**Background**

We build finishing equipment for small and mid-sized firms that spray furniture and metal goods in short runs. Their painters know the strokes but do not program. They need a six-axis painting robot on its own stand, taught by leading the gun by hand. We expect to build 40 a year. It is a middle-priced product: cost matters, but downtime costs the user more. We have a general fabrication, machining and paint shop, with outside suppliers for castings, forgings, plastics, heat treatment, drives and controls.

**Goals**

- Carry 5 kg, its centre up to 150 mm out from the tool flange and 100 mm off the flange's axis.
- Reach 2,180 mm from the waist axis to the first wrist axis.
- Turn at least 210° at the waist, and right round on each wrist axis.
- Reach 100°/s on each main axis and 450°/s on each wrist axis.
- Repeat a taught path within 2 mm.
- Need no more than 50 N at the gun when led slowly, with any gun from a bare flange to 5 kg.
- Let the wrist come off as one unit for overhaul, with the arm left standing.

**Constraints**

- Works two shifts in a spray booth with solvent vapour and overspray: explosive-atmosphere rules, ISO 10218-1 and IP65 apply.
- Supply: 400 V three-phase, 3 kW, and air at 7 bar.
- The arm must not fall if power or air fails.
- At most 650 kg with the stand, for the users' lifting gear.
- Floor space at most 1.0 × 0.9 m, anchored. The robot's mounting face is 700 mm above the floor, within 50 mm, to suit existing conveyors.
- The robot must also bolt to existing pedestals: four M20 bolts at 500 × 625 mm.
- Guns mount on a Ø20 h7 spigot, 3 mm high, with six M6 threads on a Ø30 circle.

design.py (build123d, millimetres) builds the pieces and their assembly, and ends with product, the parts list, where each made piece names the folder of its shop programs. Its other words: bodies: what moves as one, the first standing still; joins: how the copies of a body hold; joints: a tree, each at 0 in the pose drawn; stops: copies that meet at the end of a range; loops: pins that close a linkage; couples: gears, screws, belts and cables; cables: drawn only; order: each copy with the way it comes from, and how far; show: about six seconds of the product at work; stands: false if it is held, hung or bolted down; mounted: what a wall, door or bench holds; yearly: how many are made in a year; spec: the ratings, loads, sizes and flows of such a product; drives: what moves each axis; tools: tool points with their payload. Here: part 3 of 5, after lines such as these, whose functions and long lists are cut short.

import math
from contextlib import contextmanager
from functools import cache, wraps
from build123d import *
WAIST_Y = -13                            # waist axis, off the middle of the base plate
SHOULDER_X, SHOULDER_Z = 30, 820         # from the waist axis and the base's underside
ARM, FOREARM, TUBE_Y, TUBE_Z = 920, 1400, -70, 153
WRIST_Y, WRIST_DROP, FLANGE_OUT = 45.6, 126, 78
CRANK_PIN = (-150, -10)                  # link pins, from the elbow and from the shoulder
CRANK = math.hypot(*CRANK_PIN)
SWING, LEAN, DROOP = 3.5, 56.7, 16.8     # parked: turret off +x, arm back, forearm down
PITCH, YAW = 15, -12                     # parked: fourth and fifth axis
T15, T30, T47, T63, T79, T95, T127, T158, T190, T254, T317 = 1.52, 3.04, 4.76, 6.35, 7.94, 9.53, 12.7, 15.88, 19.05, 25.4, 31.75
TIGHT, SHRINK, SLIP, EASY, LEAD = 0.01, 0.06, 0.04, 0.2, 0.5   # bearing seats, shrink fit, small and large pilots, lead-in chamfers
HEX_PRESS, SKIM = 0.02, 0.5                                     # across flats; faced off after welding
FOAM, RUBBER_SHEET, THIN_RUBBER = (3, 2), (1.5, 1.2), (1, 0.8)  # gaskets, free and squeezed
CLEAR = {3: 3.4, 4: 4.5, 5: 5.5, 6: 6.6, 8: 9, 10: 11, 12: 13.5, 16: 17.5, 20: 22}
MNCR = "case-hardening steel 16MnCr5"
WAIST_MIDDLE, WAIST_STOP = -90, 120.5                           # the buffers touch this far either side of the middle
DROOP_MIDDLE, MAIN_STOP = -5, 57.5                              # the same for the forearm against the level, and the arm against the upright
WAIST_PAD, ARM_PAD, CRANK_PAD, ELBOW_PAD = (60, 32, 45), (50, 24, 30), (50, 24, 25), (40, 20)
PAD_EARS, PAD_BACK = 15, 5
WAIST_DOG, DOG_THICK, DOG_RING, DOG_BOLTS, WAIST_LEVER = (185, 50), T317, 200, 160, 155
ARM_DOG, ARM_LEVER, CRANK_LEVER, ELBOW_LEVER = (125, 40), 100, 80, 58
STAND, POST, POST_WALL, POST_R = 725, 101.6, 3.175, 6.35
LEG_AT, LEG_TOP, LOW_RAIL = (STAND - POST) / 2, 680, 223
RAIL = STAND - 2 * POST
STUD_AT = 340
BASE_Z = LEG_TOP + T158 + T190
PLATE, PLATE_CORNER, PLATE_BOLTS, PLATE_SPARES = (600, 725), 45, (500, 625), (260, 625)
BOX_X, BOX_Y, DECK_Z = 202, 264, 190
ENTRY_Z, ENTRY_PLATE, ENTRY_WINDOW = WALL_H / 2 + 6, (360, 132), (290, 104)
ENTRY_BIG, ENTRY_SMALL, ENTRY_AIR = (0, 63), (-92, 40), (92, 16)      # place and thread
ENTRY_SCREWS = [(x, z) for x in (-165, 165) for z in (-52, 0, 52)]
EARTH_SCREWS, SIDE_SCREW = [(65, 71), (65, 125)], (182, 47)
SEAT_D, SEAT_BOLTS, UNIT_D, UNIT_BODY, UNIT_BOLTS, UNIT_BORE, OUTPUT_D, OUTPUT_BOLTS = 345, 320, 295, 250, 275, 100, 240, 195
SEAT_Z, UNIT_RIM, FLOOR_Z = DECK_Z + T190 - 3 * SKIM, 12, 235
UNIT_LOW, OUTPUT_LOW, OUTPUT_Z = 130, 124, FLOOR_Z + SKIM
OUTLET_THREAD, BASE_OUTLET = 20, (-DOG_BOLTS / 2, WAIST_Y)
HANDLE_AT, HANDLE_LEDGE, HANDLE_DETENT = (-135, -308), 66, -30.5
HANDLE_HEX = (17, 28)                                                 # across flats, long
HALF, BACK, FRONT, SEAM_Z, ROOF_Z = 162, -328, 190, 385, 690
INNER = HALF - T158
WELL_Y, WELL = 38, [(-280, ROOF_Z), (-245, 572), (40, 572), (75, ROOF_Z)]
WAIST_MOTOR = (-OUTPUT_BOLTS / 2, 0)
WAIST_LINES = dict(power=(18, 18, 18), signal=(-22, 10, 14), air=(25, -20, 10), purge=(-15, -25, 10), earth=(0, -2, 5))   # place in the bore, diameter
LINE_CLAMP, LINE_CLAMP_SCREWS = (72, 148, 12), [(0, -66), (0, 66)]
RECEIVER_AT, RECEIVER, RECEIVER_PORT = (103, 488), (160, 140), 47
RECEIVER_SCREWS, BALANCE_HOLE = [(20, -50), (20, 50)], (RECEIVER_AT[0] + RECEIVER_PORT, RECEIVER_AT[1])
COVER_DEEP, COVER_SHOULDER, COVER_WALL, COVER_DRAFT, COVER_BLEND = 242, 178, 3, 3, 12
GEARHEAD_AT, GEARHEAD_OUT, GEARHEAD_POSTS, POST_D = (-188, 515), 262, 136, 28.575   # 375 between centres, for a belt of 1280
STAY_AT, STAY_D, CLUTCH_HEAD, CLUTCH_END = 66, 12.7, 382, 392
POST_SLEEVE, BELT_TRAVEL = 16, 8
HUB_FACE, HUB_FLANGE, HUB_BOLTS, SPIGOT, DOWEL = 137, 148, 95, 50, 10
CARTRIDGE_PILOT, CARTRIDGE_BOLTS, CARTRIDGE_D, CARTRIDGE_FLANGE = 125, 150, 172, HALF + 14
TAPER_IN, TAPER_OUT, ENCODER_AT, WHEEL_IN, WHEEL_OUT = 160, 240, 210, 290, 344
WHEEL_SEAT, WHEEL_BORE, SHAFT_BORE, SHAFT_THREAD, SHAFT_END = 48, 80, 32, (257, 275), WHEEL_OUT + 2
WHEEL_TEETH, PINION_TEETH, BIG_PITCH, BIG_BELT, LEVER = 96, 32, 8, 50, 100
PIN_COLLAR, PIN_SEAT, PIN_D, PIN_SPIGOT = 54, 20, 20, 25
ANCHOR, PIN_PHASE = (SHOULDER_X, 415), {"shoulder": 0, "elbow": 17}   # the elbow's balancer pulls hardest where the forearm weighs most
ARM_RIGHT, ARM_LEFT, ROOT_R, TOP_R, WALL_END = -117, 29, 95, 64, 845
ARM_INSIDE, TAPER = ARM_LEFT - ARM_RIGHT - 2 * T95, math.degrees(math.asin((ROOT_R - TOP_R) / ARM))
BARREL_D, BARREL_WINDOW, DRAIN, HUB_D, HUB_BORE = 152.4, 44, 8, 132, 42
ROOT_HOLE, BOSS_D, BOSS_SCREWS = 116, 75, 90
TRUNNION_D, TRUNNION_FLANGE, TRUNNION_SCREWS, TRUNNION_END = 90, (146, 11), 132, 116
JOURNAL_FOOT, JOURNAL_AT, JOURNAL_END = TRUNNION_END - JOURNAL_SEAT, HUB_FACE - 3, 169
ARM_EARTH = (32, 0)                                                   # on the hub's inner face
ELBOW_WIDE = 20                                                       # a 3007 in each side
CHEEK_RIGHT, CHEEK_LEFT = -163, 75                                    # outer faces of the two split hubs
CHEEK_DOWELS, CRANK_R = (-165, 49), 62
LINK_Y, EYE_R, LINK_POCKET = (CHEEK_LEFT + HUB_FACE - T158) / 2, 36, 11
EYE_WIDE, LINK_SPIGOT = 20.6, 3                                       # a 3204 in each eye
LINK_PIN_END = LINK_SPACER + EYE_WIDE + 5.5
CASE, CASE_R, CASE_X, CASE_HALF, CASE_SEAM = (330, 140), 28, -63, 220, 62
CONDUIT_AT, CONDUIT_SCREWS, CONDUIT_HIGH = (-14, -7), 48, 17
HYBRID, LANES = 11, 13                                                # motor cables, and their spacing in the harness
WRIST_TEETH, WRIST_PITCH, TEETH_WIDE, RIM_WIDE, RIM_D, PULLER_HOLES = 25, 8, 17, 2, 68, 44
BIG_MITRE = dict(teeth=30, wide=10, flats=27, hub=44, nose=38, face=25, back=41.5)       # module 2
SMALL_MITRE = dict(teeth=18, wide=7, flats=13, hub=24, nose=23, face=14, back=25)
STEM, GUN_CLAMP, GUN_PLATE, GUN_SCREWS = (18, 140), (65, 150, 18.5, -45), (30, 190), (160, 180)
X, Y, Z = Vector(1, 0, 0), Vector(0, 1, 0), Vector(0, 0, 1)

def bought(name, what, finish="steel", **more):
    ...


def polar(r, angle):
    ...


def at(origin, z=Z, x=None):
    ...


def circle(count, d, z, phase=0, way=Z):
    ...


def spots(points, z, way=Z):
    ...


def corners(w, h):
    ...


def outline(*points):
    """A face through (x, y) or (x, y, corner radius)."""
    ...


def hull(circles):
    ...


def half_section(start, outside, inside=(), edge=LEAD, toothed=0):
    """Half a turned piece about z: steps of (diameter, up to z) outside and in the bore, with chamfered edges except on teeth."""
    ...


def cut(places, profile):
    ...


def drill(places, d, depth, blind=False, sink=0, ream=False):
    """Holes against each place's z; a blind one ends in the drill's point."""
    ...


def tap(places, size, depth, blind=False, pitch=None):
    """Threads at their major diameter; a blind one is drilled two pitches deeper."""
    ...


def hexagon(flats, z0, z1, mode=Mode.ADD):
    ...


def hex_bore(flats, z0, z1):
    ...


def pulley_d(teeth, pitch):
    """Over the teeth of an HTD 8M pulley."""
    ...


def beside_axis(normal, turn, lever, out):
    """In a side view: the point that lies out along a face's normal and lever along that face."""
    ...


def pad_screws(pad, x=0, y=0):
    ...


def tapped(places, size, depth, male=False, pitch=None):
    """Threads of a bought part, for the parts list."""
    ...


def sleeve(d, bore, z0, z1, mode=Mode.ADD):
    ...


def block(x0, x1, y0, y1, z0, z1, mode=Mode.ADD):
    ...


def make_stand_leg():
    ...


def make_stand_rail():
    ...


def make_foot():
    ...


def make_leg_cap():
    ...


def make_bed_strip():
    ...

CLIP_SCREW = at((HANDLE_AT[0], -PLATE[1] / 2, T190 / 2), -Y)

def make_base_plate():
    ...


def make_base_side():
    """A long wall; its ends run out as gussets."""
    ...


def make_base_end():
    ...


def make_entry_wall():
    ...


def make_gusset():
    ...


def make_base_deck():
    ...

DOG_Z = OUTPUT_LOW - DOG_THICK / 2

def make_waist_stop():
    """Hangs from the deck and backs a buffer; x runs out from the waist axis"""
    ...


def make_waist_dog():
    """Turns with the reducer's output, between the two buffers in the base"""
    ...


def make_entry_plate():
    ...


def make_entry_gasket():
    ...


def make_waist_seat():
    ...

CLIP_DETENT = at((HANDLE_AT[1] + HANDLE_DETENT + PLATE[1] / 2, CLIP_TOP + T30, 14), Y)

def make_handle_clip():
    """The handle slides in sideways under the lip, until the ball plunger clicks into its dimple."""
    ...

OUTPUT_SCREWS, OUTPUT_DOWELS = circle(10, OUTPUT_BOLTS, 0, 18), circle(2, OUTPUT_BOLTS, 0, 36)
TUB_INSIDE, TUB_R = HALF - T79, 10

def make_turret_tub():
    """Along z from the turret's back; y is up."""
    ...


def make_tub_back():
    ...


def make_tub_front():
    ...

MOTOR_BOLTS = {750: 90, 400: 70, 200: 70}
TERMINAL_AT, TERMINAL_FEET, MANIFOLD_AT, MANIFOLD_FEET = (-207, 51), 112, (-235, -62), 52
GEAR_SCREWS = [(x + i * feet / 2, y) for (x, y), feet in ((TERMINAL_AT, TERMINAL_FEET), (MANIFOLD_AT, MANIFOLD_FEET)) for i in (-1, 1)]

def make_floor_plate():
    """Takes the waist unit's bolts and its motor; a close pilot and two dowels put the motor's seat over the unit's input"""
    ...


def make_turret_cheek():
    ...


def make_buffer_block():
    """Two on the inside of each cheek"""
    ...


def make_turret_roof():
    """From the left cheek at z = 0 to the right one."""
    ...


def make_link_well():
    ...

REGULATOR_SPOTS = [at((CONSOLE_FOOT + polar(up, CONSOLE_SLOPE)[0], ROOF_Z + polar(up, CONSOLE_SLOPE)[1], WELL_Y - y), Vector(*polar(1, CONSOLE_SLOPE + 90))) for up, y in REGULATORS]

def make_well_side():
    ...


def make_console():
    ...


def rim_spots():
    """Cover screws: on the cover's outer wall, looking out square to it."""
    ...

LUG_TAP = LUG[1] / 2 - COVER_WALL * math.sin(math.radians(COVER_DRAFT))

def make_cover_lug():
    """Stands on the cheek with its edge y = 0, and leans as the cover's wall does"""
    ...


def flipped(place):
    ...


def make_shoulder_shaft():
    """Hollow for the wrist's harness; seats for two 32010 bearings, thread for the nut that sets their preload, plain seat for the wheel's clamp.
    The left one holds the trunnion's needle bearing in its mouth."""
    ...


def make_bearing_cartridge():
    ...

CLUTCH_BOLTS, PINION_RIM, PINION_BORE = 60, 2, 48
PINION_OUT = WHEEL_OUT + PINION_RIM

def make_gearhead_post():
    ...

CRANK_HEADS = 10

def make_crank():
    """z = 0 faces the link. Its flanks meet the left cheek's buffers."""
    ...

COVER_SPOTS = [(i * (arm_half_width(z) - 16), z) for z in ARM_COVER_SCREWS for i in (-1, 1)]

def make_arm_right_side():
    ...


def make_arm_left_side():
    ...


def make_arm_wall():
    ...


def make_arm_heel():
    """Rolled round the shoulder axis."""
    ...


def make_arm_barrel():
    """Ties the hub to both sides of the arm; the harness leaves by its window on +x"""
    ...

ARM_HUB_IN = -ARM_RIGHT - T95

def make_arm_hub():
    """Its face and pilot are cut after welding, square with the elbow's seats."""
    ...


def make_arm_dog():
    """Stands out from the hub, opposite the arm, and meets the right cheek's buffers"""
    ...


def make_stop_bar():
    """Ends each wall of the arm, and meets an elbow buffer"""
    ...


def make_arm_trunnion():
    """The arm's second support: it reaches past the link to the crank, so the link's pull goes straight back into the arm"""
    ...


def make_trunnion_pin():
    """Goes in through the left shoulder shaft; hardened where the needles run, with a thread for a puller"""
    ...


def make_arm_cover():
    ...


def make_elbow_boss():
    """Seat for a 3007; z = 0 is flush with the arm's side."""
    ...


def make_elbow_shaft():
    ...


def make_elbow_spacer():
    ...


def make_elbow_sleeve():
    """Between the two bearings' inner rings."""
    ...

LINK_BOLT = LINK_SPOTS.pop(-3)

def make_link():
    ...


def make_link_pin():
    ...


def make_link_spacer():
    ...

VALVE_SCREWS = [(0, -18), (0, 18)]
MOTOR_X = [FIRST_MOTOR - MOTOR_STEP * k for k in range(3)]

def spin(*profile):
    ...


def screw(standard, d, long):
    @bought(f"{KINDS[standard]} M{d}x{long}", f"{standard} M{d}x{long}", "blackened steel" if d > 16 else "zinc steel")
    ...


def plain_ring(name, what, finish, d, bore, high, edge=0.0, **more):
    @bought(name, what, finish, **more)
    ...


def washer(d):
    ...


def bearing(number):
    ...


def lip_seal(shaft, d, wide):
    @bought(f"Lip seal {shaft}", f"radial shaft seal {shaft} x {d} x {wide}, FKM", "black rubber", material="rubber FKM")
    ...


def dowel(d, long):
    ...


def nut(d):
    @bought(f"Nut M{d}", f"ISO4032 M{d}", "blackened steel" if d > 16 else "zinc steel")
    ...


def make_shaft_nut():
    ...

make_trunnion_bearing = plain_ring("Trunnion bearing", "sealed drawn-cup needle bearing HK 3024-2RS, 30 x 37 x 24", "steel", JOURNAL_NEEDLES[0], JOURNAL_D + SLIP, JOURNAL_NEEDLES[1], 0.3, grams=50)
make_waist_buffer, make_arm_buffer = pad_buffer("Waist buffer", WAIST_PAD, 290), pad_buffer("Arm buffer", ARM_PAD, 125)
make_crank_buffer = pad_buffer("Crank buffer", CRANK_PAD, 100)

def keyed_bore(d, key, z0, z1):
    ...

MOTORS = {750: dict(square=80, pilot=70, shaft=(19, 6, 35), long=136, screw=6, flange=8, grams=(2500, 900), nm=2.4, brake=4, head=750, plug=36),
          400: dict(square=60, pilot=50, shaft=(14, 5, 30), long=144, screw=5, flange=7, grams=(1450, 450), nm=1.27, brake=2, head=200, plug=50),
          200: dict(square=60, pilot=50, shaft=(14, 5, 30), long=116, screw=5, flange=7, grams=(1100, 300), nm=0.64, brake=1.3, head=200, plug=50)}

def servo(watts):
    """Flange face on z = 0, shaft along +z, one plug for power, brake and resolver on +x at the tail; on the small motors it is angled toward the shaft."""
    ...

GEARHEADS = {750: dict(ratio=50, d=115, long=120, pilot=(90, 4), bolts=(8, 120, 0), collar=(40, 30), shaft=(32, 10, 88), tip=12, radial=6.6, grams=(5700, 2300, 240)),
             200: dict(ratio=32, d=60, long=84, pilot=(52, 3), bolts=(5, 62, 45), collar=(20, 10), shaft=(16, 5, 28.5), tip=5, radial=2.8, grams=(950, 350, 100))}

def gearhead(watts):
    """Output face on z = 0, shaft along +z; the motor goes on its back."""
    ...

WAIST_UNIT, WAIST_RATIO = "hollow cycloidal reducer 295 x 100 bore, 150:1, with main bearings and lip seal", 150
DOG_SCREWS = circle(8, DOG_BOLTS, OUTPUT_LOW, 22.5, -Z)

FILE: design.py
PINION_TOP = FLOOR_Z + T79 + T254 - 6


@bought("Waist reducer case", WAIST_UNIT, "steel", grams=9000)
def make_waist_case():
    with BuildPart() as case:
        top = SEAT_Z + UNIT_RIM
        revolve(half_section(UNIT_LOW, [(UNIT_BODY, SEAT_Z), (UNIT_D, top)], [(190.06, UNIT_LOW + 12), (226.06, top)]))
        drill(circle(20, UNIT_BOLTS, top), CLEAR[10], UNIT_RIM)
    return case.part


@bought("Waist reducer output", WAIST_UNIT, "blackened steel", grams=22000, threads=tapped([Pos(0, 0, OUTPUT_Z) * p for p in OUTPUT_SCREWS] + DOG_SCREWS, 12, 22))
def make_waist_output():
    with BuildPart() as output:
        top = SEAT_Z + UNIT_RIM
        spigot = FLOOR_Z + T79 + 6
        revolve(half_section(OUTPUT_LOW, [(210, UNIT_LOW - 0.1), (190, UNIT_LOW + 12.1), (226, top + 0.1), (OUTPUT_D, OUTPUT_Z), (UNIT_BORE + 10, spigot)], [(UNIT_BORE, spigot)]))
        cut([Pos(*WAIST_MOTOR, FLOOR_Z)], [(12.03, 1), (12.03, -40), (14.03, -40), (14.03, -50)])
        tap([Pos(0, 0, OUTPUT_Z) * p for p in OUTPUT_SCREWS] + DOG_SCREWS, 12, 22, blind=True)
        cut([Pos(0, 0, OUTPUT_Z) * p for p in OUTPUT_DOWELS], [(DOWEL / 2, 1), (DOWEL / 2, -12)])
    return output.part


@bought("Waist reducer input", WAIST_UNIT, grams=250)
def make_waist_input():
    with BuildPart() as pinion:
        sleeve(24, 0, FLOOR_Z - 49.9, OUTPUT_Z + 0.1)
        sleeve(28, 0, FLOOR_Z - 49.9, FLOOR_Z - 40.1)
        sleeve(30, 0, OUTPUT_Z + 0.1, PINION_TOP)
        keyed_bore(19, 6, PINION_TOP - 30, PINION_TOP)
    return pinion.part


CLUTCH_SCREWS, CLUTCH_SEAT, CLUTCH_NM = circle(8, CLUTCH_BOLTS, PINION_OUT, 0, -Z), GEARHEAD_OUT + 88.5, 250
CLUTCH = f"multi-disc friction clutch {CLUTCH_NM} N m, spring engaged at any speed, released by air at its standing head"


@bought("Teach clutch", CLUTCH, "zinc steel", grams=3000, threads=tapped(CLUTCH_SCREWS, 6, 13))
def make_teach_clutch():
    with BuildPart() as clutch:
        revolve(half_section(GEARHEAD_OUT + 30, [(PINION_BORE - SLIP, PINION_OUT), (112, CLUTCH_HEAD - 0.1), (36, CLUTCH_END)], [(CLEAR[12], CLUTCH_SEAT + 4), (28, CLUTCH_END)]))
        keyed_bore(32, 10, GEARHEAD_OUT, CLUTCH_SEAT)
        tap(CLUTCH_SCREWS, 6, 13, blind=True)
    return clutch.part


@bought("Clutch head", CLUTCH, "aluminium", grams=200)
def make_clutch_head():
    with BuildPart() as head:
        extrude(Pos(0, 0, CLUTCH_HEAD) * hull([(0, 0, 35), (STAY_AT, 0, 9)]), CLUTCH_END - CLUTCH_HEAD, dir=Z)
        sleeve(36.06, 0, CLUTCH_HEAD, CLUTCH_END, Mode.SUBTRACT)
        drill([at((STAY_AT, 0, CLUTCH_END))], CLEAR[6], CLUTCH_END - CLUTCH_HEAD)
    return head.part


make_cable_seal = plain_ring("Cable seal", f"slit sealing insert {HUB_BORE} for five cables", "black rubber", HUB_BORE + 2, 31, 14, 0.5, material="rubber NBR")
make_bore_plug = plain_ring("Bore plug", f"blanking plug {SHAFT_BORE}", "black rubber", SHAFT_BORE + 3, 0, 12, 0.5, material="rubber NBR")
make_heavy_washer = plain_ring("Heavy washer", "washer DIN 6340 13 x 35 x 5", "blackened steel", 35, 13, 5)

make_anchor_washer = plain_ring("Anchor washer", "washer DIN 6340 17 x 45 x 6", "blackened steel", 45, 17, 6)
make_post_sleeve = plain_ring("Post sleeve", f"spacer sleeve 12.2 x {POST_SLEEVE} x 12, hardened", "blackened steel", POST_SLEEVE, 12.2, 12, 0.3)
make_earth_lug = plain_ring("Earth lug", "earth ring lug M5 with toothed lock washer", "zinc steel", 10, 5.3, 1.5)
make_panel_spacer = plain_ring("Panel spacer", "spacer ring 5.3 x 9 x 2", "zinc steel", 9, 5.3, FOAM[1])
make_encoder_ring = plain_ring("Encoder ring", "magnetic ring 50 x 66 x 12 of an absolute encoder", "black plastic", 66, 50 - SHRINK, 12, 0.3, grams=90)


@bought("Encoder head", "absolute encoder read head M12 x 1, 24 V SSI", "nickel", grams=30, threads=tapped([at((0, 0, 0))], 12, 16.5, male=True, pitch=1))
def make_encoder_head():
    with BuildPart() as head:
        sleeve(12, 0, -16.5, 0)
        hexagon(17, 0, 5)
        sleeve(11, 0, 5, 24)
    return head.part


def crank_of(joint, droop=DROOP):
    """Direction of the arm's dog, or of the crank, from the shoulder axis in the turret's side view."""
    return LEAN - 90 if joint == "shoulder" else math.degrees(math.atan2(CRANK_PIN[1], CRANK_PIN[0])) - droop


def balance_pin(joint):
    return Vector(SHOULDER_X, SHOULDER_Z) + Vector(*polar(LEVER, crank_of(joint) + PIN_PHASE[joint]))


# Both cylinders pull, with air on the rod's side. With the buffers fully squeezed each piston is still 4 mm or more from its ends.
BALANCERS = {"shoulder": dict(bore=100, rod=25, square=114, shortest=300, stroke=80, outboard=-1, grams=(2750, 1150)),
             "elbow": dict(bore=80, rod=25, square=96, shortest=300, stroke=180, outboard=1, grams=(2500, 1100))}


def cylinder_port(joint):
    c = BALANCERS[joint]
    return at((0, c["outboard"] * c["square"] / 2, 37), Y * c["outboard"], X)


@cache
def cylinder(joint):
    """The barrel's eye at the origin, the rod along +z; both eyes turn about y."""
    c = BALANCERS[joint]
    what, reach = f"low-friction air cylinder {c['bore']} x {c['stroke']}, ported in its rear cap, bushed rear eye and rod eye, 10 bar", (balance_pin(joint) - Vector(*ANCHOR)).length
    floor = 48
    piston, roof = floor + reach - c["shortest"], floor + c["stroke"] + 22

    def eye(z):
        add(Solid.make_cylinder(18, 19.6, Plane((0, -9.8, z), z_dir=Y)))
        add(Solid.make_cylinder(PIN_D / 2, 20, Plane((0, -10, z), z_dir=Y)), mode=Mode.SUBTRACT)

    @bought(f"{joint.capitalize()} balancer", what, "aluminium", grams=c["grams"][0], threads=tapped([cylinder_port(joint)], 16, 12, pitch=1.5))
    def make_barrel():
        with BuildPart() as barrel:
            with BuildSketch(Plane.XY.offset(26)):
                RectangleRounded(c["square"], c["square"], 12)
            extrude(amount=roof - 4)
            block(-16, 16, -9.8, 9.8, 0, 26)
            eye(0)
            sleeve(c["bore"], 0, floor, roof, Mode.SUBTRACT)
            sleeve(c["rod"] + 0.06, 0, roof, roof + 30, Mode.SUBTRACT)
            tap([cylinder_port(joint)], 16, 12, blind=True, pitch=1.5)
        return barrel.part

    @bought(f"{joint.capitalize()} balancer rod", what, "chrome", grams=c["grams"][1])
    def make_rod():
        with BuildPart() as rod:
            sleeve(c["bore"] - 0.06, 0, piston, piston + 22)
            sleeve(c["rod"], 0, piston, reach - 25)
            sleeve(16, 0, reach - 26, reach - 14)
            eye(reach)
        return rod.part
    return make_barrel, make_rod


@bought("Lock valve", "banjo lock valve M16 x 1.5 for hose 12, held open by the hose's pressure, shuts below 1.5 bar", "nickel", grams=140, threads=tapped([at((0, 0, 0))], 16, 10, male=True, pitch=1.5))
def make_lock_valve():
    with BuildPart() as valve:
        sleeve(16, 9, -10, 0)
        sleeve(26, 0, 0, 30)
        hexagon(19, 30, 36)
        add(Solid.make_cylinder(9.5, 26, Plane((0, 0, 18), z_dir=X)))
        add(Solid.make_cylinder(6.05, 14, Plane((12, 0, 18), z_dir=X)), mode=Mode.SUBTRACT)
    return valve.part


RECEIVER_FEET, RECEIVER_OUTLET = spots(RECEIVER_SCREWS, INNER), at((RECEIVER_PORT, 0, INNER))
RECEIVER_FEED, RECEIVER_SWITCH = ((-RECEIVER[0] / 2 - out, 0, z) for out, z in ((14, 25), (40, 100)))


@bought("Air receiver", "air receiver 2.2 l, 11 bar, with inlet for hose 6 and pressure switch", "aluminium", grams=1900,
        threads=tapped(RECEIVER_FEET, 8, 12) + tapped([RECEIVER_OUTLET], 18, 16, pitch=1.5))
def make_air_receiver():
    """Its mounting face lies on the cheek, at z = INNER."""
    with BuildPart() as receiver:
        d, long = RECEIVER
        spin((0, INNER - long), (d / 2, INNER - long, 8), (d / 2, INNER, 2), (0, INNER))
        for end, size in ((RECEIVER_FEED, 12), (RECEIVER_SWITCH, 24)):
            add(Solid.make_cylinder(size / 2, 45, Plane(end, z_dir=X)))
        sleeve(d - 6, 0, INNER - long + 5, INNER - 16, Mode.SUBTRACT)
        cut(RECEIVER_FEET, [(4, 1), (4, -12)])
        tap([RECEIVER_OUTLET], 18, 16, pitch=1.5)
    return receiver.part


@bought("Purge outlet", "purge outlet valve M20 x 1.5 with spark arrestor and pressure switch, opens at 3 mbar", "nickel", grams=90,
        threads=tapped([at((0, 0, 0))], OUTLET_THREAD, 6, male=True, pitch=1.5))
def make_purge_outlet():
    with BuildPart() as outlet:
        sleeve(OUTLET_THREAD, 14, -6, 0)
        hexagon(24, 0, 6)
        sleeve(22, 0, 6, 22)
    return outlet.part


@bought("Cable entry", "split cable entry frame with four sealing inserts and strain relief, IP66", "black plastic", material="PA6")
def make_cable_entry():
    with BuildPart() as frame:
        with BuildSketch():
            RectangleRounded(CONDUIT_SCREWS + 14, 36, 6)
            with GridLocations(LANES, LANES, 2, 2):
                Circle(HYBRID / 2 + 0.1, mode=Mode.SUBTRACT)
        extrude(amount=CONDUIT_HIGH)
        drill(circle(2, CONDUIT_SCREWS, CONDUIT_HIGH), CLEAR[5], CONDUIT_HIGH)
    return frame.part


@bought("Cable clamp", "split cable clamp with five gripping inserts, strain relief", "black plastic", material="PA6")
def make_cable_clamp():
    """Bridges the waist's bore, so the lines twist below it and not at their plugs; the purge air passes on both sides."""
    with BuildPart() as clamp:
        with BuildSketch():
            RectangleRounded(*LINE_CLAMP[:2], 12)
            for x, y, d in WAIST_LINES.values():
                with Locations((x, y)):
                    Circle(d / 2, mode=Mode.SUBTRACT)
        extrude(amount=LINE_CLAMP[2])
        drill(spots(LINE_CLAMP_SCREWS, LINE_CLAMP[2]), CLEAR[5], LINE_CLAMP[2])
    return clamp.part


def belt(name, pitch, wide, thick, teeth, centres, make_up):
    r0, r1 = (pulley_d(count, pitch) / 2 for count in teeth)
    long = 2 * centres + pitch * sum(teeth) / 2 + (r1 - r0) ** 2 / centres

    @bought(name, f"toothed belt HTD {pitch}M-{wide}, {round(long / pitch)} teeth, {make_up}", "black rubber", material="rubber")
    def make():
        with BuildPart() as loop:
            extrude(hull([(0, 0, r0 + thick), (centres, 0, r1 + thick)]) - hull([(0, 0, r0), (centres, 0, r1)]), wide / 2, both=True)
        return loop.part
    return make


make_shoulder_belt = belt("Shoulder belt", BIG_PITCH, BIG_BELT, 2.6, (PINION_TEETH, WHEEL_TEETH), math.dist(GEARHEAD_AT, (SHOULDER_X, SHOULDER_Z)), "carbon cord, antistatic, 7 kN working pull")
WRIST_BELTS = [belt(f"{name} belt", WRIST_PITCH, 15, 2.2, (WRIST_TEETH, WRIST_TEETH), FOREARM - x, "carbon cord, antistatic, 2 kN working pull") for name, x in zip(("Pitch", "Yaw", "Roll"), MOTOR_X)]


def mitre_gear(teeth, wide, flats, hub, nose, face, back, module=2, backlash=0.015):
    """Apex at the origin, hub toward +z; a tooth and a corner of the hexagon stand on +x. The mesh's thrust holds it on its shoulder."""
    root2 = math.sqrt(2)
    cone = spread = teeth * module / root2  # at 45 degrees the back cone is as long as the pitch cone

    def on_cone(distance, rise):
        return (distance + rise * distance / cone) / root2, (distance - rise * distance / cone) / root2

    def involute(r):
        angle = math.acos(min(1, spread * math.cos(math.radians(20)) / r))
        return math.tan(angle) - angle

    def gap_half(rise):
        return ((math.pi * module + 2 * backlash) / (4 * spread) + involute(spread + rise) - involute(spread)) * root2

    with BuildPart() as gear:
        toe, deep = cone - wide, -1.25 * module - 1
        inner, outer = on_cone(toe, deep), on_cone(cone, deep)
        spin((flats / 2, face), (inner[0] - (face - inner[1]), face), on_cone(toe, module), on_cone(cone, module), outer, (hub / 2, outer[1]),
             (hub / 2, back - 0.5), (nose / 2, back - 0.5), (nose / 2, back), (flats / 2, back))
        rises = [module * k for k in (-1.25, -0.6, 0, 0.5, 1.1)]
        rim = [Vector(*polar(on_cone(cone, rise)[0], math.degrees(side * gap_half(rise))), on_cone(cone, rise)[1]) for side in (1, -1) for rise in rises[::side]]
        flat = [p * (cone * root2 / (p.X + p.Z)) for p in rim]
        gap = Solid.make_loft([Wire.make_polygon([p * share for p in flat]) for share in (toe / cone - 0.05, 1.03)], True)
        add([Rot(0, 0, (k + 0.5) * 360 / teeth) * gap for k in range(teeth)], mode=Mode.SUBTRACT)
        hex_bore(flats, face, back)
    return gear.part


@bought("Mitre gear 30", "mitre gear module 2, 30 teeth, case hardened, lapped in pairs, faced and broached to a 27 hexagon to order", material=MNCR)
def make_big_mitre():
    return mitre_gear(**BIG_MITRE)


@bought("Mitre gear 18", "mitre gear module 2, 18 teeth, case hardened, lapped in pairs, faced and broached to a 13 hexagon to order", material=MNCR)
def make_small_mitre():
    return mitre_gear(**SMALL_MITRE)


def footed_block(wide, deep, high, pitch, foot):
    """A unit with two ears for M5 screws."""
    block(-pitch / 2 - 7, pitch / 2 + 7, -deep / 2, deep / 2, 0, foot)
    block(-wide / 2, wide / 2, -deep / 2, deep / 2, 0, high)
    drill(spots([(-pitch / 2, 0), (pitch / 2, 0)], foot), CLEAR[5], foot)


SOCKETS, TERMINAL_HIGH = (24, 29), 50


@bought("Terminal block", "plug-in terminal block, 144 ways in 16 keyed sockets, power screened from signals, with earth bar, 500 V 16 A", "grey plastic", grams=1100)
def make_terminal_block():
    with BuildPart() as terminals:
        footed_block(98, 120, TERMINAL_HIGH, TERMINAL_FEET, 6)
        with BuildSketch(Plane.XY.offset(TERMINAL_HIGH)):
            with GridLocations(*SOCKETS, 4, 4):
                RectangleRounded(21, 26, 3)
        extrude(amount=-12, mode=Mode.SUBTRACT)
    return terminals.part


@bought("Air manifold", "air manifold with check valves, pressure switch and two 3/2 valves 24 V 2 W that vent when off", "aluminium", grams=600)
def make_air_manifold():
    with BuildPart() as manifold:
        footed_block(38, 80, 28, MANIFOLD_FEET, 6)
        for y in (-26, 0, 26):
            block(-15, 15, y - 9, y + 9, 28, 58)
    return manifold.part


@bought("Earth bar", "earth bar with one clamp for 6 mm2", "zinc steel", grams=150, threads=tapped(spots([(0, -27), (0, 27)], 0, -Z), 6, 12))
def make_earth_bar():
    with BuildPart() as bar:
        block(-10, 10, -40, 40, 0, 20)
        add(Solid.make_cylinder(2.6, 20, Plane((-10, 0, 11), z_dir=X)), mode=Mode.SUBTRACT)
        tap(spots([(0, -27), (0, 27)], 0, -Z), 6, 12, blind=True)
    return bar.part


@cache
def gland(thread, body, bore):
    @bought(f"Gland M{thread}", f"cable gland M{thread} x 1.5 with sealing insert and strain relief", "black plastic", material="PA6", threads=tapped([at((0, 0, 0))], thread, 13, male=True, pitch=1.5))
    def make_gland():
        with BuildPart() as fitting:
            revolve(half_section(-13, [(thread, 0), (body, 24)], [(bore, 24)]))
        return fitting.part

    @bought(f"Gland nut M{thread}", f"gland locknut M{thread} x 1.5", "nickel", threads=tapped([at((0, 0, 6))], thread, 6, pitch=1.5))
    def make_nut():
        with BuildPart() as nut:
            hexagon(thread + 7, 0, 6)
            sleeve(thread, 0, 0, 6, Mode.SUBTRACT)
        return nut.part
    return make_gland, make_nut


@cache
def push_fitting(thread, pitch, hose):
    @bought(f"Air fitting M{thread}", f"push-in bulkhead union M{thread} x {pitch} for hose {hose}", "nickel", material="brass C360", threads=tapped([at((0, 0, 0))], thread, 6, male=True, pitch=pitch))
    def make():
        with BuildPart() as fitting:
            sleeve(thread, 0, -6, 0)
            hexagon(thread + 3, 0, 6)
            sleeve(hose + 5, 0, 6, 18)
            sleeve(hose + 0.1, 0, -6, 18, Mode.SUBTRACT)
        return fitting.part
    return make


@bought("Regulator", "precision air regulator 0 to 8 bar, M16 x 1.5 cartridge", "black plastic", grams=250, threads=tapped([at((0, 0, 0))], 16, 12, male=True, pitch=1.5))
def make_regulator():
    with BuildPart() as regulator:
        spin((0, -12), (8, -12), (8, 0), (23, 0), (23, 16), (21, 18), (21, 54, 3), (12, 57), (12, 60), (0, 60))
        hexagon(17, 60, 65)
        sleeve(8, 0, 65, 72)
    return regulator.part


@bought("Teaching handle", "teaching handle with four buttons, side-force sensor and quick-release hexagon socket, intrinsically safe, on its cable", "aluminium", grams=900)
def make_teaching_handle():
    with BuildPart() as handle:
        with BuildSketch():
            RectangleRounded(66, 80, 12)
        extrude(amount=HANDLE_LEDGE)
        with BuildSketch(Plane.XY.offset(HANDLE_LEDGE)):
            with Locations((0, 10)):
                RectangleRounded(66, 60, 8)
        extrude(amount=40)
        add(Pos(0, 10) * Solid.revolve(Plane.XZ * outline((0, 106), (29, 106), (27, 122), (19, 126), (19, 230, 4), (0, 230)), 360, Axis.Z))
        cut([at((0, HANDLE_DETENT, HANDLE_LEDGE))], [(1.8, 0.5), (1.8, 0), (0.4, -0.65)])
        hexagon(HANDLE_HEX[0], 0, HANDLE_HEX[1] + 1, Mode.SUBTRACT)
    return handle.part


@bought("Ball plunger", "ball plunger M6 x 14 with lock nut, 3.5 ball, 1 travel, 25 N", "stainless steel", grams=4, threads=tapped([at((0, 0, 0))], 6, T30, male=True))
def make_ball_plunger():
    with BuildPart() as plunger:
        sleeve(6, 0, -T30, 14 - T30)
        hexagon(10, 0, 3.2)
        with Locations((0, 0, 0.8 - T30)):
            Sphere(1.75)
    return plunger.part


@bought("Valve block", "gun valve block, one paint and two air valves, encapsulated solenoids Ex m, 24 V 2 W", "aluminium", grams=450)
def make_valve_block():
    with BuildPart() as valves:
        block(-14, 58, -26, 26, 0, 14)
        block(10, 58, -26, 26, 14, 54)
        sleeve(7.6, 0, -9, 0)
        for y in (-17, 0, 17):
            add(Solid.make_cylinder(7, 5, Plane((10, y, 43), z_dir=-X)))
        drill(spots(VALVE_SCREWS, 14), CLEAR[5], 14)
    return valves.part


@bought("Hose ring", "hose holder 60 with M8 stud", "black plastic", material="PA6", threads=tapped([at((0, 0, 0))], 8, 11, male=True))
def make_hose_ring():
    with BuildPart() as ring:
        sleeve(8, 0, -11, 0)
        block(-14, 24, -18, 18, 0, 13)
        add(Solid.make_cylinder(34, 22, Plane((-11, 0, 40), z_dir=X)))
        add(Solid.make_cylinder(30, 40, Plane((-15, 0, 40), z_dir=X)), mode=Mode.SUBTRACT)
    return ring.part


@bought("Cable tie", "cable tie 4.8 x 140, drawn tight round three hoses of 8", "white plastic", material="PA6")
def make_cable_tie():
    with BuildPart() as tie:
        with BuildSketch():
            SlotOverall(27.4, 9.6)
            with Locations((0, 6)):
                Rectangle(6, 5)
            SlotOverall(25, 7.2, mode=Mode.SUBTRACT)
        extrude(amount=2.4, both=True)
    return tie.part


GUN_TOP, GUN_LINE = GUN_CLAMP[3] - T47, -104
GUN_MOUNT = [at((GUN_TOP, 0, z), X) for z in GUN_SCREWS]


@bought("Spray gun", "automatic spray gun on its manifold, nozzle 1.4", "stainless steel", grams=950, threads=tapped(GUN_MOUNT, 5, 10))
def make_spray_gun():
    with BuildPart() as gun:
        block(-86, GUN_TOP, -22, 22, 118, 198)
        block(GUN_LINE - 17, -86, -18, 18, 136, 186)
        add(Pos(GUN_LINE, 0) * Solid.revolve(Plane.XZ * outline((0, 98), (13, 98, 3), (13, 114), (17, 114), (17, 186), (17.5, 186), (17.5, 200), (14, 202), (14, 206), (16, 206), (16, 218), (7, 224), (0, 224)), 360, Axis.Z))
        for x in (-11, 11):
            block(GUN_LINE + x - 4, GUN_LINE + x + 4, -4, 4, 216, 232)
        for y in (-13, 0, 13):
            add(Solid.make_cylinder(5.5, 14, Plane((-68, y, 118), z_dir=-Z)))
        add(Solid.make_cylinder(5, 6, Plane((-74, -23, 172), z_dir=Y)), mode=Mode.SUBTRACT)
        tap(GUN_MOUNT, 5, 10, blind=True)
    return gun.part


make_wide_washer = plain_ring("Wide washer", "washer DIN 522 5.3 x 20 x 1.5", "zinc steel", 20, 5.3, 1.5)
make_link_washer = plain_ring("Link washer", "washer DIN 9021 8.4 x 24 x 2", "zinc steel", 24, 8.4, 2)


# ================================================================ frames
BASE = Pos(0, 0, BASE_Z)
WAIST = BASE * Pos(0, WAIST_Y, 0)
TURRET = WAIST * Rot(0, 0, SWING)
UPPER_ARM = TURRET * Pos(SHOULDER_X, 0, SHOULDER_Z) * Rot(0, -LEAN, 0)
FORE = UPPER_ARM * Pos(0, 0, ARM) * Rot(0, LEAN + DROOP, 0)
LINK = TURRET * Pos(SHOULDER_X, 0, SHOULDER_Z) * Rot(0, DROOP, 0) * Pos(CRANK_PIN[0], 0, CRANK_PIN[1]) * Rot(0, -LEAN - DROOP, 0)
CASE_MID = FORE * Pos(CASE_X, 0, TUBE_Z)
HEAD = FORE * Pos(FOREARM, WRIST_Y, TUBE_Z) * at((0, 0, 0), -Y, -X)
ELBOW_A = FORE * Pos(FOREARM, WRIST_Y, TUBE_Z) * Rot(0, PITCH, 0)
ELBOW_B = ELBOW_A * Pos(0, 0, -WRIST_DROP) * Rot(0, 0, YAW)
GUN = ELBOW_B * at((FLANGE_OUT, 0, 0), X, Z)


def side(y, turn=0):
    """A piece drawn in side view, its z toward -y."""
    return Pos(0, y, 0) * Plane.XZ.location * Rot(0, 0, turn)


def outward(sign, x, z, turn=0):
    """z out of the turret's right (-1) or left (1) side; x at that angle in side view."""
    return TURRET * at((x, 0, z), Y * sign, (polar(1, turn)[0], 0, polar(1, turn)[1]))


def way(frame, direction=Z):
    return (frame * Pos(direction)).position - frame.position


def meshing(gear, axis, teeth):
    """The frame of the mitre gear on axis that meshes with gear."""
    own, across = way(gear), way(gear, X)
    angle = math.degrees(math.atan2(axis.cross(across).dot(own), axis.dot(across)))
    return at(gear.position, axis, own) * Rot(0, 0, 180 / teeth - angle)


# ================================================================ assembly, in the order of the work
BODIES, JOINS, STEPS, FAR = {"base": []}, [], [[]], 900


def copies(make, body, places):
    first = len(make.places) + 1
    make.places.extend(places if isinstance(places, list) else [places])
    names = [f"{make.piece}-{k}" for k in range(first, len(make.places) + 1)]
    BODIES.setdefault(body, []).extend(names)
    return names


def step(names, *moves):
    STEPS[-1].append({"put": list(names), "path": [tuple(m) for m in moves]} if len(moves) > 1 else {"put": list(names), "from": tuple(moves[0].normalized()), "travel": round(moves[0].length, 1)})
    return names


def fit(make, body, places, *moves):
    """Puts copies in place; moves lead from there outward."""
    return step(copies(make, body, places), *(moves or [Z * FAR]))


def unit(makes, bodies, places, *moves):
    return step([copies(make, body, place)[0] for make, body, place in zip(makes, bodies, places)], *moves)


def fasten(make, body, places, *onward, out=None):
    """Screws come along their own axes; onward leads out of a housing."""
    names, ways = [], {}
    for place in places:
        ways.setdefault(tuple(round(v, 6) + 0.0 for v in way(place)), []).append(place)
    for direction, alike in ways.items():
        names += fit(make, body, alike, Vector(direction) * (out or 100), *onward)
    return names


def join(kind, these, those):
    JOINS.extend([a, b, kind] for a in these for b in those)
    return these


def thread_in(make, body, place):
    STEPS[-1].append({"put": (names := copies(make, body, place)), "in_place": "threaded"})
    return names


@contextmanager
def aside(name, *moves):
    STEPS.append([])
    yield
    steps = STEPS.pop()
    STEPS[-1].append({"group": name, "steps": steps})
    step(["@" + name], *moves)


def press_bearing(number, place, inner, outer, *moves):
    """Returns the two rings; inner and outer are their bodies."""
    return [[name] for name in unit(bearing(number), (inner, outer), (place, place), *moves)]


def lifted(frame, places, z=0):
    return [frame * p * Pos(0, 0, z) for p in places]


cap_screw, button_screw, sunk_screw, bolt = (lambda d, long, s=s: screw(s, d, long) for s in ("ISO4762", "ISO7380", "ISO10642", "ISO4017"))

# Every screw is set with medium thread locker, which also seals those that go through a wall; machined flanges get flange sealant

# Stand: MIG welded, then painted
QUARTERS = [Pos(x, y) * Rot(0, 0, 0 if x > 0 else 180) for x, y in corners(2 * LEG_AT, 2 * LEG_AT)]
feet = fit(make_foot, "base", QUARTERS)
legs = fit(make_stand_leg, "base", [q * Pos(0, 0, T127) * Rot(0, 0, 180) for q in QUARTERS])
for height in (LOW_RAIL, LEG_TOP - POST / 2):
    for k in range(4):
        join("weld", fit(make_stand_rail, "base", Rot(0, 0, 90 * k) * at((RAIL / 2, LEG_AT, height), -X, -Z)), [legs[k], legs[(k + 1) % 4]])
for foot, leg, leg_cap in zip(feet, legs, fit(make_leg_cap, "base", [q * Pos(0, 0, LEG_TOP) for q in QUARTERS])):
    join("weld", [foot, leg_cap], [leg])
fit(make_bed_strip, "base", [Pos(0, LEG_AT, BASE_Z - T190), Rot(0, 0, 180) * Pos(0, LEG_AT, BASE_Z - T190)])
STUDS = spots(corners(2 * STUD_AT, 2 * LEG_AT), BASE_Z)
fasten(screw("ROD", 20, 80), "base", lifted(Pos(), STUDS, 42))
fit(washer(20), "base", STUDS)
fit(nut(20), "base", lifted(Pos(), STUDS, 3))

# Base
with aside("base weldment", Z * FAR):
    base_plate = fit(make_base_plate, "base", BASE)
    walls = join("weld", fit(make_base_side, "base", [BASE * at((x, 0, T190), X, Y) for x in (-BOX_X, BOX_X - T127)]), base_plate)
    ENTRY = BASE * at((0, BOX_Y - T127, T190), Y, -X)
    ends = fit(make_base_end, "base", BASE * side(T127 - BOX_Y) * Pos(0, T190)) + fit(make_entry_wall, "base", ENTRY)
    join("weld", ends, walls + base_plate)
    for wall, i in zip(walls, (-1, 1)):
        gussets = [BASE * at((i * BOX_X, j * (BOX_Y - T127 / 2) + i * T127 / 2, T190), -Y * i, X * i) for j in (-1, 1)]
        join("weld", fit(make_gusset, "base", gussets), [wall] + base_plate)
    WAIST_PADS = []
    with aside("deck", Z * 300):
        deck = join("weld", fit(make_base_deck, "base", WAIST * Pos(0, 0, DECK_Z - T190)), walls + ends)
        for turn in (1, -1):
            normal = WAIST_MIDDLE + turn * (WAIST_STOP + 90)
            centre, along = beside_axis(normal, turn, WAIST_LEVER, WAIST_DOG[1] / 2 + WAIST_PAD[2]) + Z * DOG_Z, Vector(*polar(1, normal - 90 * turn))
            WAIST_PADS.append(WAIST * at(centre, -Vector(*polar(1, normal)), along))
            join("weld", fit(make_waist_stop, "base", WAIST * at(centre, along.cross(Z), along) * Pos(0, 0, -T254 * (turn > 0)), Z * -100), deck)
BASE_BOLTS = lifted(BASE, spots(corners(*PLATE_BOLTS), T190))
fit(washer(20), "base", BASE_BOLTS)
fasten(bolt(20, 40), "base", lifted(Pos(), BASE_BOLTS, 3))
fasten(cap_screw(6, 12), "base", [BASE * at((i * BOX_X, SIDE_SCREW[0], T190 + SIDE_SCREW[1]), X * i) for i in (-1, 1)])
waist_buffers = []
for pad in WAIST_PADS:
    to_axis = (way(pad, -X) * WAIST_LEVER, Z * 400)
    waist_buffers += fit(make_waist_buffer, "base", pad, way(pad) * 45, *to_axis)
    fasten(cap_screw(6, 16), "base", lifted(pad, spots(pad_screws(WAIST_PAD), PAD_BACK)), *to_axis, out=60)
EARTH_BAR = BASE * at((EARTH_SCREWS[0][0], T127 - BOX_Y, T190 + 98), Y, -X)
fit(make_earth_bar, "base", EARTH_BAR, Y * 200, Z * 400)
fasten(button_screw(6, 20), "base", [BASE * at((x, -BOX_Y, T190 + z), -Y) for x, z in EARTH_SCREWS])
fit(make_waist_seat, "base", WAIST * Pos(0, 0, DECK_Z - 2 * SKIM))
fasten(bolt(12, 35), "base", lifted(WAIST, circle(12, SEAT_BOLTS, SEAT_Z)))
WAIST_PINION = TURRET * Pos(*WAIST_MOTOR)
waist_unit = unit((make_waist_case, make_waist_output, make_waist_input), ("base", "turret", "waist rotor"), (WAIST, TURRET, WAIST_PINION), Z * FAR)
fasten(cap_screw(10, 25), "base", lifted(WAIST, circle(20, UNIT_BOLTS, SEAT_Z + UNIT_RIM)))
join("press", fit(dowel(DOWEL, 36), "turret", lifted(TURRET, OUTPUT_DOWELS, OUTPUT_Z - 12)), waist_unit[1:2])
waist_dog = fit(make_waist_dog, "turret", TURRET * Pos(0, 0, OUTPUT_LOW - DOG_THICK), Z * -33, X * (DOG_RING / 2 - WAIST_DOG[0]) / 2, Y * 600)
for head in sorted(lifted(TURRET, DOG_SCREWS, DOG_THICK), key=lambda place: place.position.Y):
    fasten(cap_screw(12, 50), "turret", [head], Y * (BOX_Y - 2 * T127 - head.position.Y), Z * 35, Y * 300, out=55)
BASE_VENT = BASE * Pos(*BASE_OUTLET, T190)
fit(make_purge_outlet, "base", BASE_VENT, Z * 38, Y * 500)
fit(make_entry_gasket, "base", ENTRY * Pos(0, ENTRY_Z, T127), Y * 300)
ENTRY_FACE = ENTRY * Pos(0, ENTRY_Z, T127 + RUBBER_SHEET[1])
with aside("cable entry", Y * 300):
    fit(make_entry_plate, "base", ENTRY_FACE, Y * 100)
    for (x, thread), body in ((ENTRY_BIG, 83), (ENTRY_SMALL, 57)):
        fasten(gland(thread, body, thread - 9)[0], "base", [ENTRY_FACE * Pos(-x, 0, T47)])
        fasten(gland(thread, body, thread - 9)[1], "base", [ENTRY_FACE * at((-x, 0, 0), -Z)])
    fasten(push_fitting(16, 1.5, 10), "base", [ENTRY_FACE * Pos(-ENTRY_AIR[0], 0, T47)])
fasten(button_screw(6, 16), "base", lifted(ENTRY_FACE, spots(ENTRY_SCREWS, T47)))
join("rests", fit(make_teaching_handle, "base", BASE * Pos(*HANDLE_AT, T190)), base_plate)
CLIP = BASE * at((HANDLE_AT[0] - 14, -PLATE[1] / 2, 0), X, Y)
fit(make_handle_clip, "base", CLIP, -Y * 200)
fasten(button_screw(6, 12), "base", [BASE * CLIP_SCREW * Pos(0, 0, T30)])
fasten(make_ball_plunger, "base", [CLIP * CLIP_DETENT])

# Turret
BACKWARD, FORWARD, FLOOR_TOP = way(TURRET, -X), way(TURRET, X), FLOOR_Z + T79 + T254
SIDES = (("shoulder", -1), ("elbow", 1))


def main_pad(joint, sign, turn):
    """The buffer that the arm's dog, or the crank's flank, meets on turning one way."""
    flank = math.degrees(math.acos((CRANK_R - EYE_R) / CRANK))
    middle, face, lever, out = (-90, 90, ARM_LEVER, ARM_DOG[1] / 2 + ARM_PAD[2]) if joint == "shoulder" else (crank_of(joint, DROOP_MIDDLE), flank, CRANK_LEVER, CRANK_R + CRANK_PAD[2])
    normal = middle + turn * (MAIN_STOP + face)
    (x, z, _), (u, w) = beside_axis(normal, turn, lever, out), polar(1, normal)
    return TURRET * at((SHOULDER_X + x, sign * (INNER - T254 / 2), SHOULDER_Z + z), (-u, 0, -w), (-w, 0, u))


MAIN_PADS = {joint: [main_pad(joint, sign, turn) for turn in (1, -1)] for joint, sign in SIDES}
with aside("turret weldment", Z * FAR):
    tub = fit(make_turret_tub, "turret", TURRET * Pos(BACK, 0, 0) * Plane.YZ.location)
    join("weld", fit(make_floor_plate, "turret", TURRET * Pos(0, 0, FLOOR_Z + T79)), tub)
    join("weld", fit(make_tub_back, "turret", TURRET * side(TUB_INSIDE), BACKWARD * 300) + fit(make_tub_front, "turret", TURRET * side(TUB_INSIDE), FORWARD * 300), tub)
    cheeks = join("weld", fit(make_turret_cheek, "turret", [TURRET * side(-INNER), TURRET * side(HALF)]), tub)
    roof = join("weld", fit(make_turret_roof, "turret", TURRET * side(INNER)), cheeks)
    well = join("weld", fit(make_link_well, "turret", TURRET * side(INNER)), cheeks[1:])
    well_side = join("weld", fit(make_well_side, "turret", TURRET * side(WELL_Y + T30)), well + roof)
    join("weld", fit(make_console, "turret", TURRET * side(WELL_Y)), roof + well_side + cheeks[:1])
    COVERS = {-1: TURRET * side(-HALF), 1: TURRET * at((0, HALF, 0), Y, -X)}
    RIMS = {-1: lifted(COVERS[-1], rim_spots()), 1: lifted(COVERS[1], [flipped(p) for p in rim_spots()])}
    for (joint, sign), cheek in zip(SIDES, cheeks):
        out = way(TURRET, Y * sign)
        posts = [outward(sign, GEARHEAD_AT[0] + x, GEARHEAD_AT[1] + z) * Pos(0, 0, HALF) for x, z in corners(GEARHEAD_POSTS, GEARHEAD_POSTS)]
        join("weld", fit(make_gearhead_post, "turret", posts, out * 300), [cheek])
        for pad in MAIN_PADS[joint]:
            join("weld", fit(make_buffer_block, "turret", pad, out * -30, way(pad) * 60, Z * FAR), [cheek])
        for rim in RIMS[sign]:
            normal = (way(rim) - out * way(rim).dot(out)).normalized()
            foot = (rim * Pos(0, 0, -COVER_WALL)).position
            foot += normal * (LUG_TAP * math.tan(math.radians(COVER_DRAFT))) - out * ((foot - COVERS[sign].position).dot(out))
            lug = at(foot, normal.cross(out), normal) * Pos(0, 0, -T127 / 2)
            join("weld", fit(make_cover_lug, "turret", lug, out * 300), [cheek] if foot.Z > BASE_Z + SEAM_Z else tub)


def indoors(make, places, rise):
    """What stands on the turret's floor comes in through the back."""
    return fit(make, "turret", places, Z * rise, BACKWARD * 700)


indoors(cap_screw(12, 35), lifted(TURRET, OUTPUT_SCREWS, FLOOR_TOP - 16.5), 180)
indoors(make_cable_clamp, TURRET * Pos(0, 0, FLOOR_TOP), 130)
indoors(cap_screw(5, 20), lifted(TURRET, spots(LINE_CLAMP_SCREWS, FLOOR_TOP + LINE_CLAMP[2])), 150)
RECEIVERS, main_buffers = {joint: outward(sign, *RECEIVER_AT) for joint, sign in SIDES}, {}
for joint, sign in SIDES:
    receiver = RECEIVERS[joint]
    fit(make_air_receiver, "turret", receiver, way(receiver) * -2, BACKWARD * 900)
    fasten(button_screw(8, 25), "turret", lifted(receiver, RECEIVER_FEET, T158))
    fasten(push_fitting(18, 1.5, 12), "turret", [receiver * RECEIVER_OUTLET])
    for pad in MAIN_PADS[joint]:
        clear = (way(receiver) * -30, Z * FAR)
        main_buffers.setdefault(joint, []).extend(fit(make_arm_buffer if joint == "shoulder" else make_crank_buffer, "turret", pad, way(pad) * 45, *clear))
        fasten(cap_screw(6, 16), "turret", lifted(pad, spots(pad_screws(ARM_PAD), PAD_BACK)), *clear, out=45)
WAIST_SERVO = TURRET * at((*WAIST_MOTOR, FLOOR_TOP), -Z, -X)
waist_motor = unit(servo(750), ("turret", "waist rotor"), (WAIST_SERVO, WAIST_SERVO * Rot(0, 0, 180)), Z * 160, BACKWARD * 700)
indoors(cap_screw(6, 20), [WAIST_SERVO * p for p in circle(4, MOTOR_BOLTS[750], -8, 45, -Z)], 190)
indoors(make_terminal_block, TURRET * Pos(*TERMINAL_AT, FLOOR_TOP), 130)
indoors(make_air_manifold, TURRET * Pos(*MANIFOLD_AT, FLOOR_TOP), 130)
indoors(cap_screw(5, 16), lifted(TURRET, spots(GEAR_SCREWS, FLOOR_TOP + 6)), 150)

fasten(make_regulator, "turret", lifted(TURRET * side(WELL_Y), REGULATOR_SPOTS))

HUBS = {joint: outward(sign, SHOULDER_X, SHOULDER_Z, crank_of(joint)) for joint, sign in SIDES}
MOVED, shafts, LEFT, RIGHT = {"shoulder": "upper arm", "elbow": "crank"}, {}, way(TURRET, Y), way(TURRET, -Y)


def fit_cartridge(joint, sign):
    """The right one carries the arm, the left one the crank; its nut is set on the bench."""
    hub, fixed, moved = HUBS[joint], outward(sign, SHOULDER_X, SHOULDER_Z, 45), MOVED[joint]
    out = way(hub)
    with aside(f"{joint} cartridge", out * 400):
        shaft = shafts[joint] = fit(make_shoulder_shaft, moved, hub, out * 300)
        join("press", fit(dowel(DOWEL, 24), moved, lifted(hub, circle(2, HUB_BOLTS, HUB_FLANGE, 90, -Z)), out * -60), shaft)
        # Cup and seal go into the bare cartridge; a tube through its open end then presses the cone on the shaft.
        with aside(f"{joint} housing", out * 300):
            cartridge = fit(make_bearing_cartridge, "turret", fixed, out * 300)
            first = press_bearing(32010, hub * Pos(0, 0, TAPER_IN), moved, "turret", out * -100)
            seal = fit(lip_seal(60, 80, 8), "turret", fixed * Pos(0, 0, HUB_FLANGE + 3), out * -100)
        join("press", fit(make_encoder_ring, moved, hub * Pos(0, 0, ENCODER_AT - 6), out * 300), shaft)
        # A ring under the cartridge's flange takes the second cup's press.
        second = press_bearing(32010, hub * at((0, 0, TAPER_OUT + 20), -Z), moved, "turret", out * 300)
        join("press", first[0] + second[0], shaft)
        join("press", first[1] + second[1] + seal, cartridge)
        fasten(make_shaft_nut, moved, [hub * Pos(0, 0, TAPER_OUT + 20)])
        if joint == "elbow":
            join("press", fit(make_trunnion_bearing, moved, hub * Pos(0, 0, JOURNAL_AT), out * -60), shaft)
    fasten(cap_screw(10, 30), "turret", lifted(fixed, circle(8, CARTRIDGE_BOLTS, CARTRIDGE_FLANGE, 22.5)), out=200)
    fasten(make_encoder_head, "turret", [fixed * at((50, 0, ENCODER_AT), X)])


fit_cartridge(*SIDES[0])

# Upper arm: TIG welded, then painted
ALONG = way(UPPER_ARM)
ARM_SIDES = (UPPER_ARM * side(ARM_RIGHT + T95), UPPER_ARM * at((0, ARM_LEFT - T95, 0), Y, -X))
with aside("upper arm", LEFT * 30, Z * FAR):
    right = fit(make_arm_right_side, "upper arm", ARM_SIDES[0])
    arm_hub = join("weld", fit(make_arm_hub, "upper arm", HUBS["shoulder"], RIGHT * 100), right)
    arm_dog = join("weld", fit(make_arm_dog, "upper arm", HUBS["shoulder"] * Pos(0, 0, -ARM_RIGHT), RIGHT * 100), right + arm_hub)
    arm_barrel = fit(make_arm_barrel, "upper arm", UPPER_ARM * side(ARM_LEFT - T95, 90), LEFT * 300)
    ARM_WALLS = [UPPER_ARM * Rot(0, -i * TAPER, 0) * at((i * (ROOT_R - T47), (ARM_RIGHT + ARM_LEFT - i * ARM_INSIDE) / 2, 0), X * i, Y * i) for i in (-1, 1)]
    arm_walls = fit(make_arm_wall, "upper arm", ARM_WALLS, LEFT * 300)
    stop_bars = [join("weld", fit(make_stop_bar, "upper arm", place * Pos(0, WALL_END, T47), LEFT * 300), [wall])[0] for place, wall in zip(ARM_WALLS, arm_walls)]
    heel = join("weld", fit(make_arm_heel, "upper arm", UPPER_ARM * side(ARM_LEFT - T95, 180 - TAPER), LEFT * 300), arm_walls)
    left = fit(make_arm_left_side, "upper arm", ARM_SIDES[1], LEFT * 300)
    join("weld", arm_walls + stop_bars + heel + arm_barrel, right + left)
    join("press", fit(make_cable_seal, "upper arm", HUBS["shoulder"] * Pos(0, 0, ARM_HUB_IN), LEFT * 200), arm_hub)
    ARM_LUG = HUBS["shoulder"] * at((*ARM_EARTH, ARM_HUB_IN), -Z)
    fit(make_earth_lug, "upper arm", ARM_LUG, LEFT * 200)
    fasten(button_screw(5, 12), "upper arm", [ARM_LUG * Pos(0, 0, 1.5)], out=200)
    bosses = []
    for face in ARM_SIDES:
        boss = face * Pos(0, ARM, T95)
        bosses.append((boss, fit(make_elbow_boss, "upper arm", boss, way(boss) * -14, ALONG * 200)))
        fasten(sunk_screw(6, 20), "upper arm", lifted(boss, circle(6, BOSS_SCREWS, 0)))
    elbow_shaft = fit(make_elbow_shaft, "forearm", FORE * side(CHEEK_LEFT), RIGHT * 400)
    fit(make_elbow_sleeve, "forearm", FORE * side(ARM_LEFT - ELBOW_WIDE), RIGHT * 400)
    for boss, name in bosses:
        inner, outer = press_bearing(3007, boss * Pos(0, 0, -ELBOW_WIDE), "forearm", "upper arm", way(boss) * 150)
        join("press", inner, elbow_shaft)
        join("press", outer, name)
        fit(make_elbow_spacer, "forearm", boss, way(boss) * 150)
    fit(make_arm_cover, "upper arm", ARM_SIDES[0] * Pos(0, 0, T95), RIGHT * 100)
    fasten(button_screw(4, 10), "upper arm", lifted(ARM_SIDES[0], spots(COVER_SPOTS, T95 + T15)))
# The arm's screws are driven straight through the left cheek's empty seat; for the crank's, the driver stands in the arm's open root.
fasten(cap_screw(8, 40), "upper arm", lifted(HUBS["shoulder"], circle(8, HUB_BOLTS, ARM_HUB_IN, 22.5, -Z)), out=400)
fit_cartridge(*SIDES[1])
CRANK_AT = HUBS["elbow"] * Pos(0, 0, HUB_FACE - T158)
LOW_PIN, HIGH_PIN = CRANK_AT * at((CRANK, 0, 0), -Z), FORE * at((CRANK_PIN[0], CHEEK_LEFT, CRANK_PIN[1]), Y)
with aside("crank and link", RIGHT * 18, ALONG * 350, LEFT * 400):
    with aside("link", RIGHT * 100):
        link = fit(make_link, "link", LINK * side(LINK_Y + T317 / 2))
        low_rings = press_bearing(3204, LINK * side(LINK_Y + EYE_WIDE / 2), "crank", "link", LEFT * 100)
        high_rings = press_bearing(3204, LINK * Pos(0, 0, ARM) * side(LINK_Y + EYE_WIDE / 2), "forearm", "link", RIGHT * 100)
        join("press", low_rings[1] + high_rings[1], link)
        fit(make_link_spacer, "crank", LOW_PIN, LEFT * 100)
        fit(make_link_spacer, "forearm", HIGH_PIN, RIGHT * 100)
        near, far = (LINK * side(LINK_Y) * at((*LINK_BOLT, i * (T317 / 2 - LINK_POCKET)), Z * i) for i in (1, -1))
        for face in (near, far):
            fit(make_link_washer, "link", face, way(face) * 100)
        fasten(bolt(8, 20), "link", [near * Pos(0, 0, 2)])
        fasten(nut(8), "link", [far * Pos(0, 0, 2)])
    crank = fit(make_crank, "crank", CRANK_AT, LEFT * 100)
    fit(make_link_pin, "crank", LOW_PIN, RIGHT * 100)
    fasten(bolt(12, 55), "crank", [LOW_PIN * Pos(0, 0, LINK_PIN_END)])
fasten(cap_screw(8, 16), "crank", lifted(CRANK_AT, circle(8, HUB_BOLTS, CRANK_HEADS, 22.5, -Z)), Z * FAR, out=60)
TRUNNION = UPPER_ARM * at((0, 0, 0), Y, -X)
fit(make_arm_trunnion, "upper arm", TRUNNION, LEFT * 4, FORWARD * 500)
for place in lifted(TRUNNION, circle(8, TRUNNION_SCREWS, ARM_LEFT + TRUNNION_FLANGE[1], 22.5)):
    fasten(cap_screw(6, 20), "upper arm", [place], FORWARD * 500 if abs(place.position.Z - TRUNNION.position.Z) > TRUNNION_D / 2 + 6 else Z * FAR, out=22)
fit(make_trunnion_pin, "upper arm", TRUNNION, LEFT * 400)
fasten(cap_screw(8, 110), "upper arm", [TRUNNION * Pos(0, 0, JOURNAL_END)], out=400)
join("press", fit(make_bore_plug, "crank", HUBS["elbow"] * Pos(0, 0, SHAFT_END - 12), LEFT * 60), shafts["elbow"])


def fit_gearhead(watts, frame, fixed, output, rotor):
    return unit(gearhead(MOTORS[watts]["head"]), (fixed, output, rotor), (frame, frame, frame), way(frame) * -200)


def fit_motor(watts, frame, fixed, rotor, turn=0):
    """On the back of the gearhead at frame, with its plug turned so far."""
    m = MOTORS[watts]
    tail = frame * Pos(0, 0, -GEARHEADS[m["head"]]["long"])
    motor = unit(servo(watts), (fixed, rotor), (tail * Rot(0, 0, turn), tail), way(frame) * -250)
    fasten(cap_screw(m["screw"], 16), fixed, [tail * p for p in circle(4, MOTOR_BOLTS[watts], -m["flange"], 45, -Z)], out=200)
    return motor


# Shoulder and elbow drives, balancers. The belts are tensioned to 2 kN a strand.
DRIVES, CYLINDERS = {}, {}
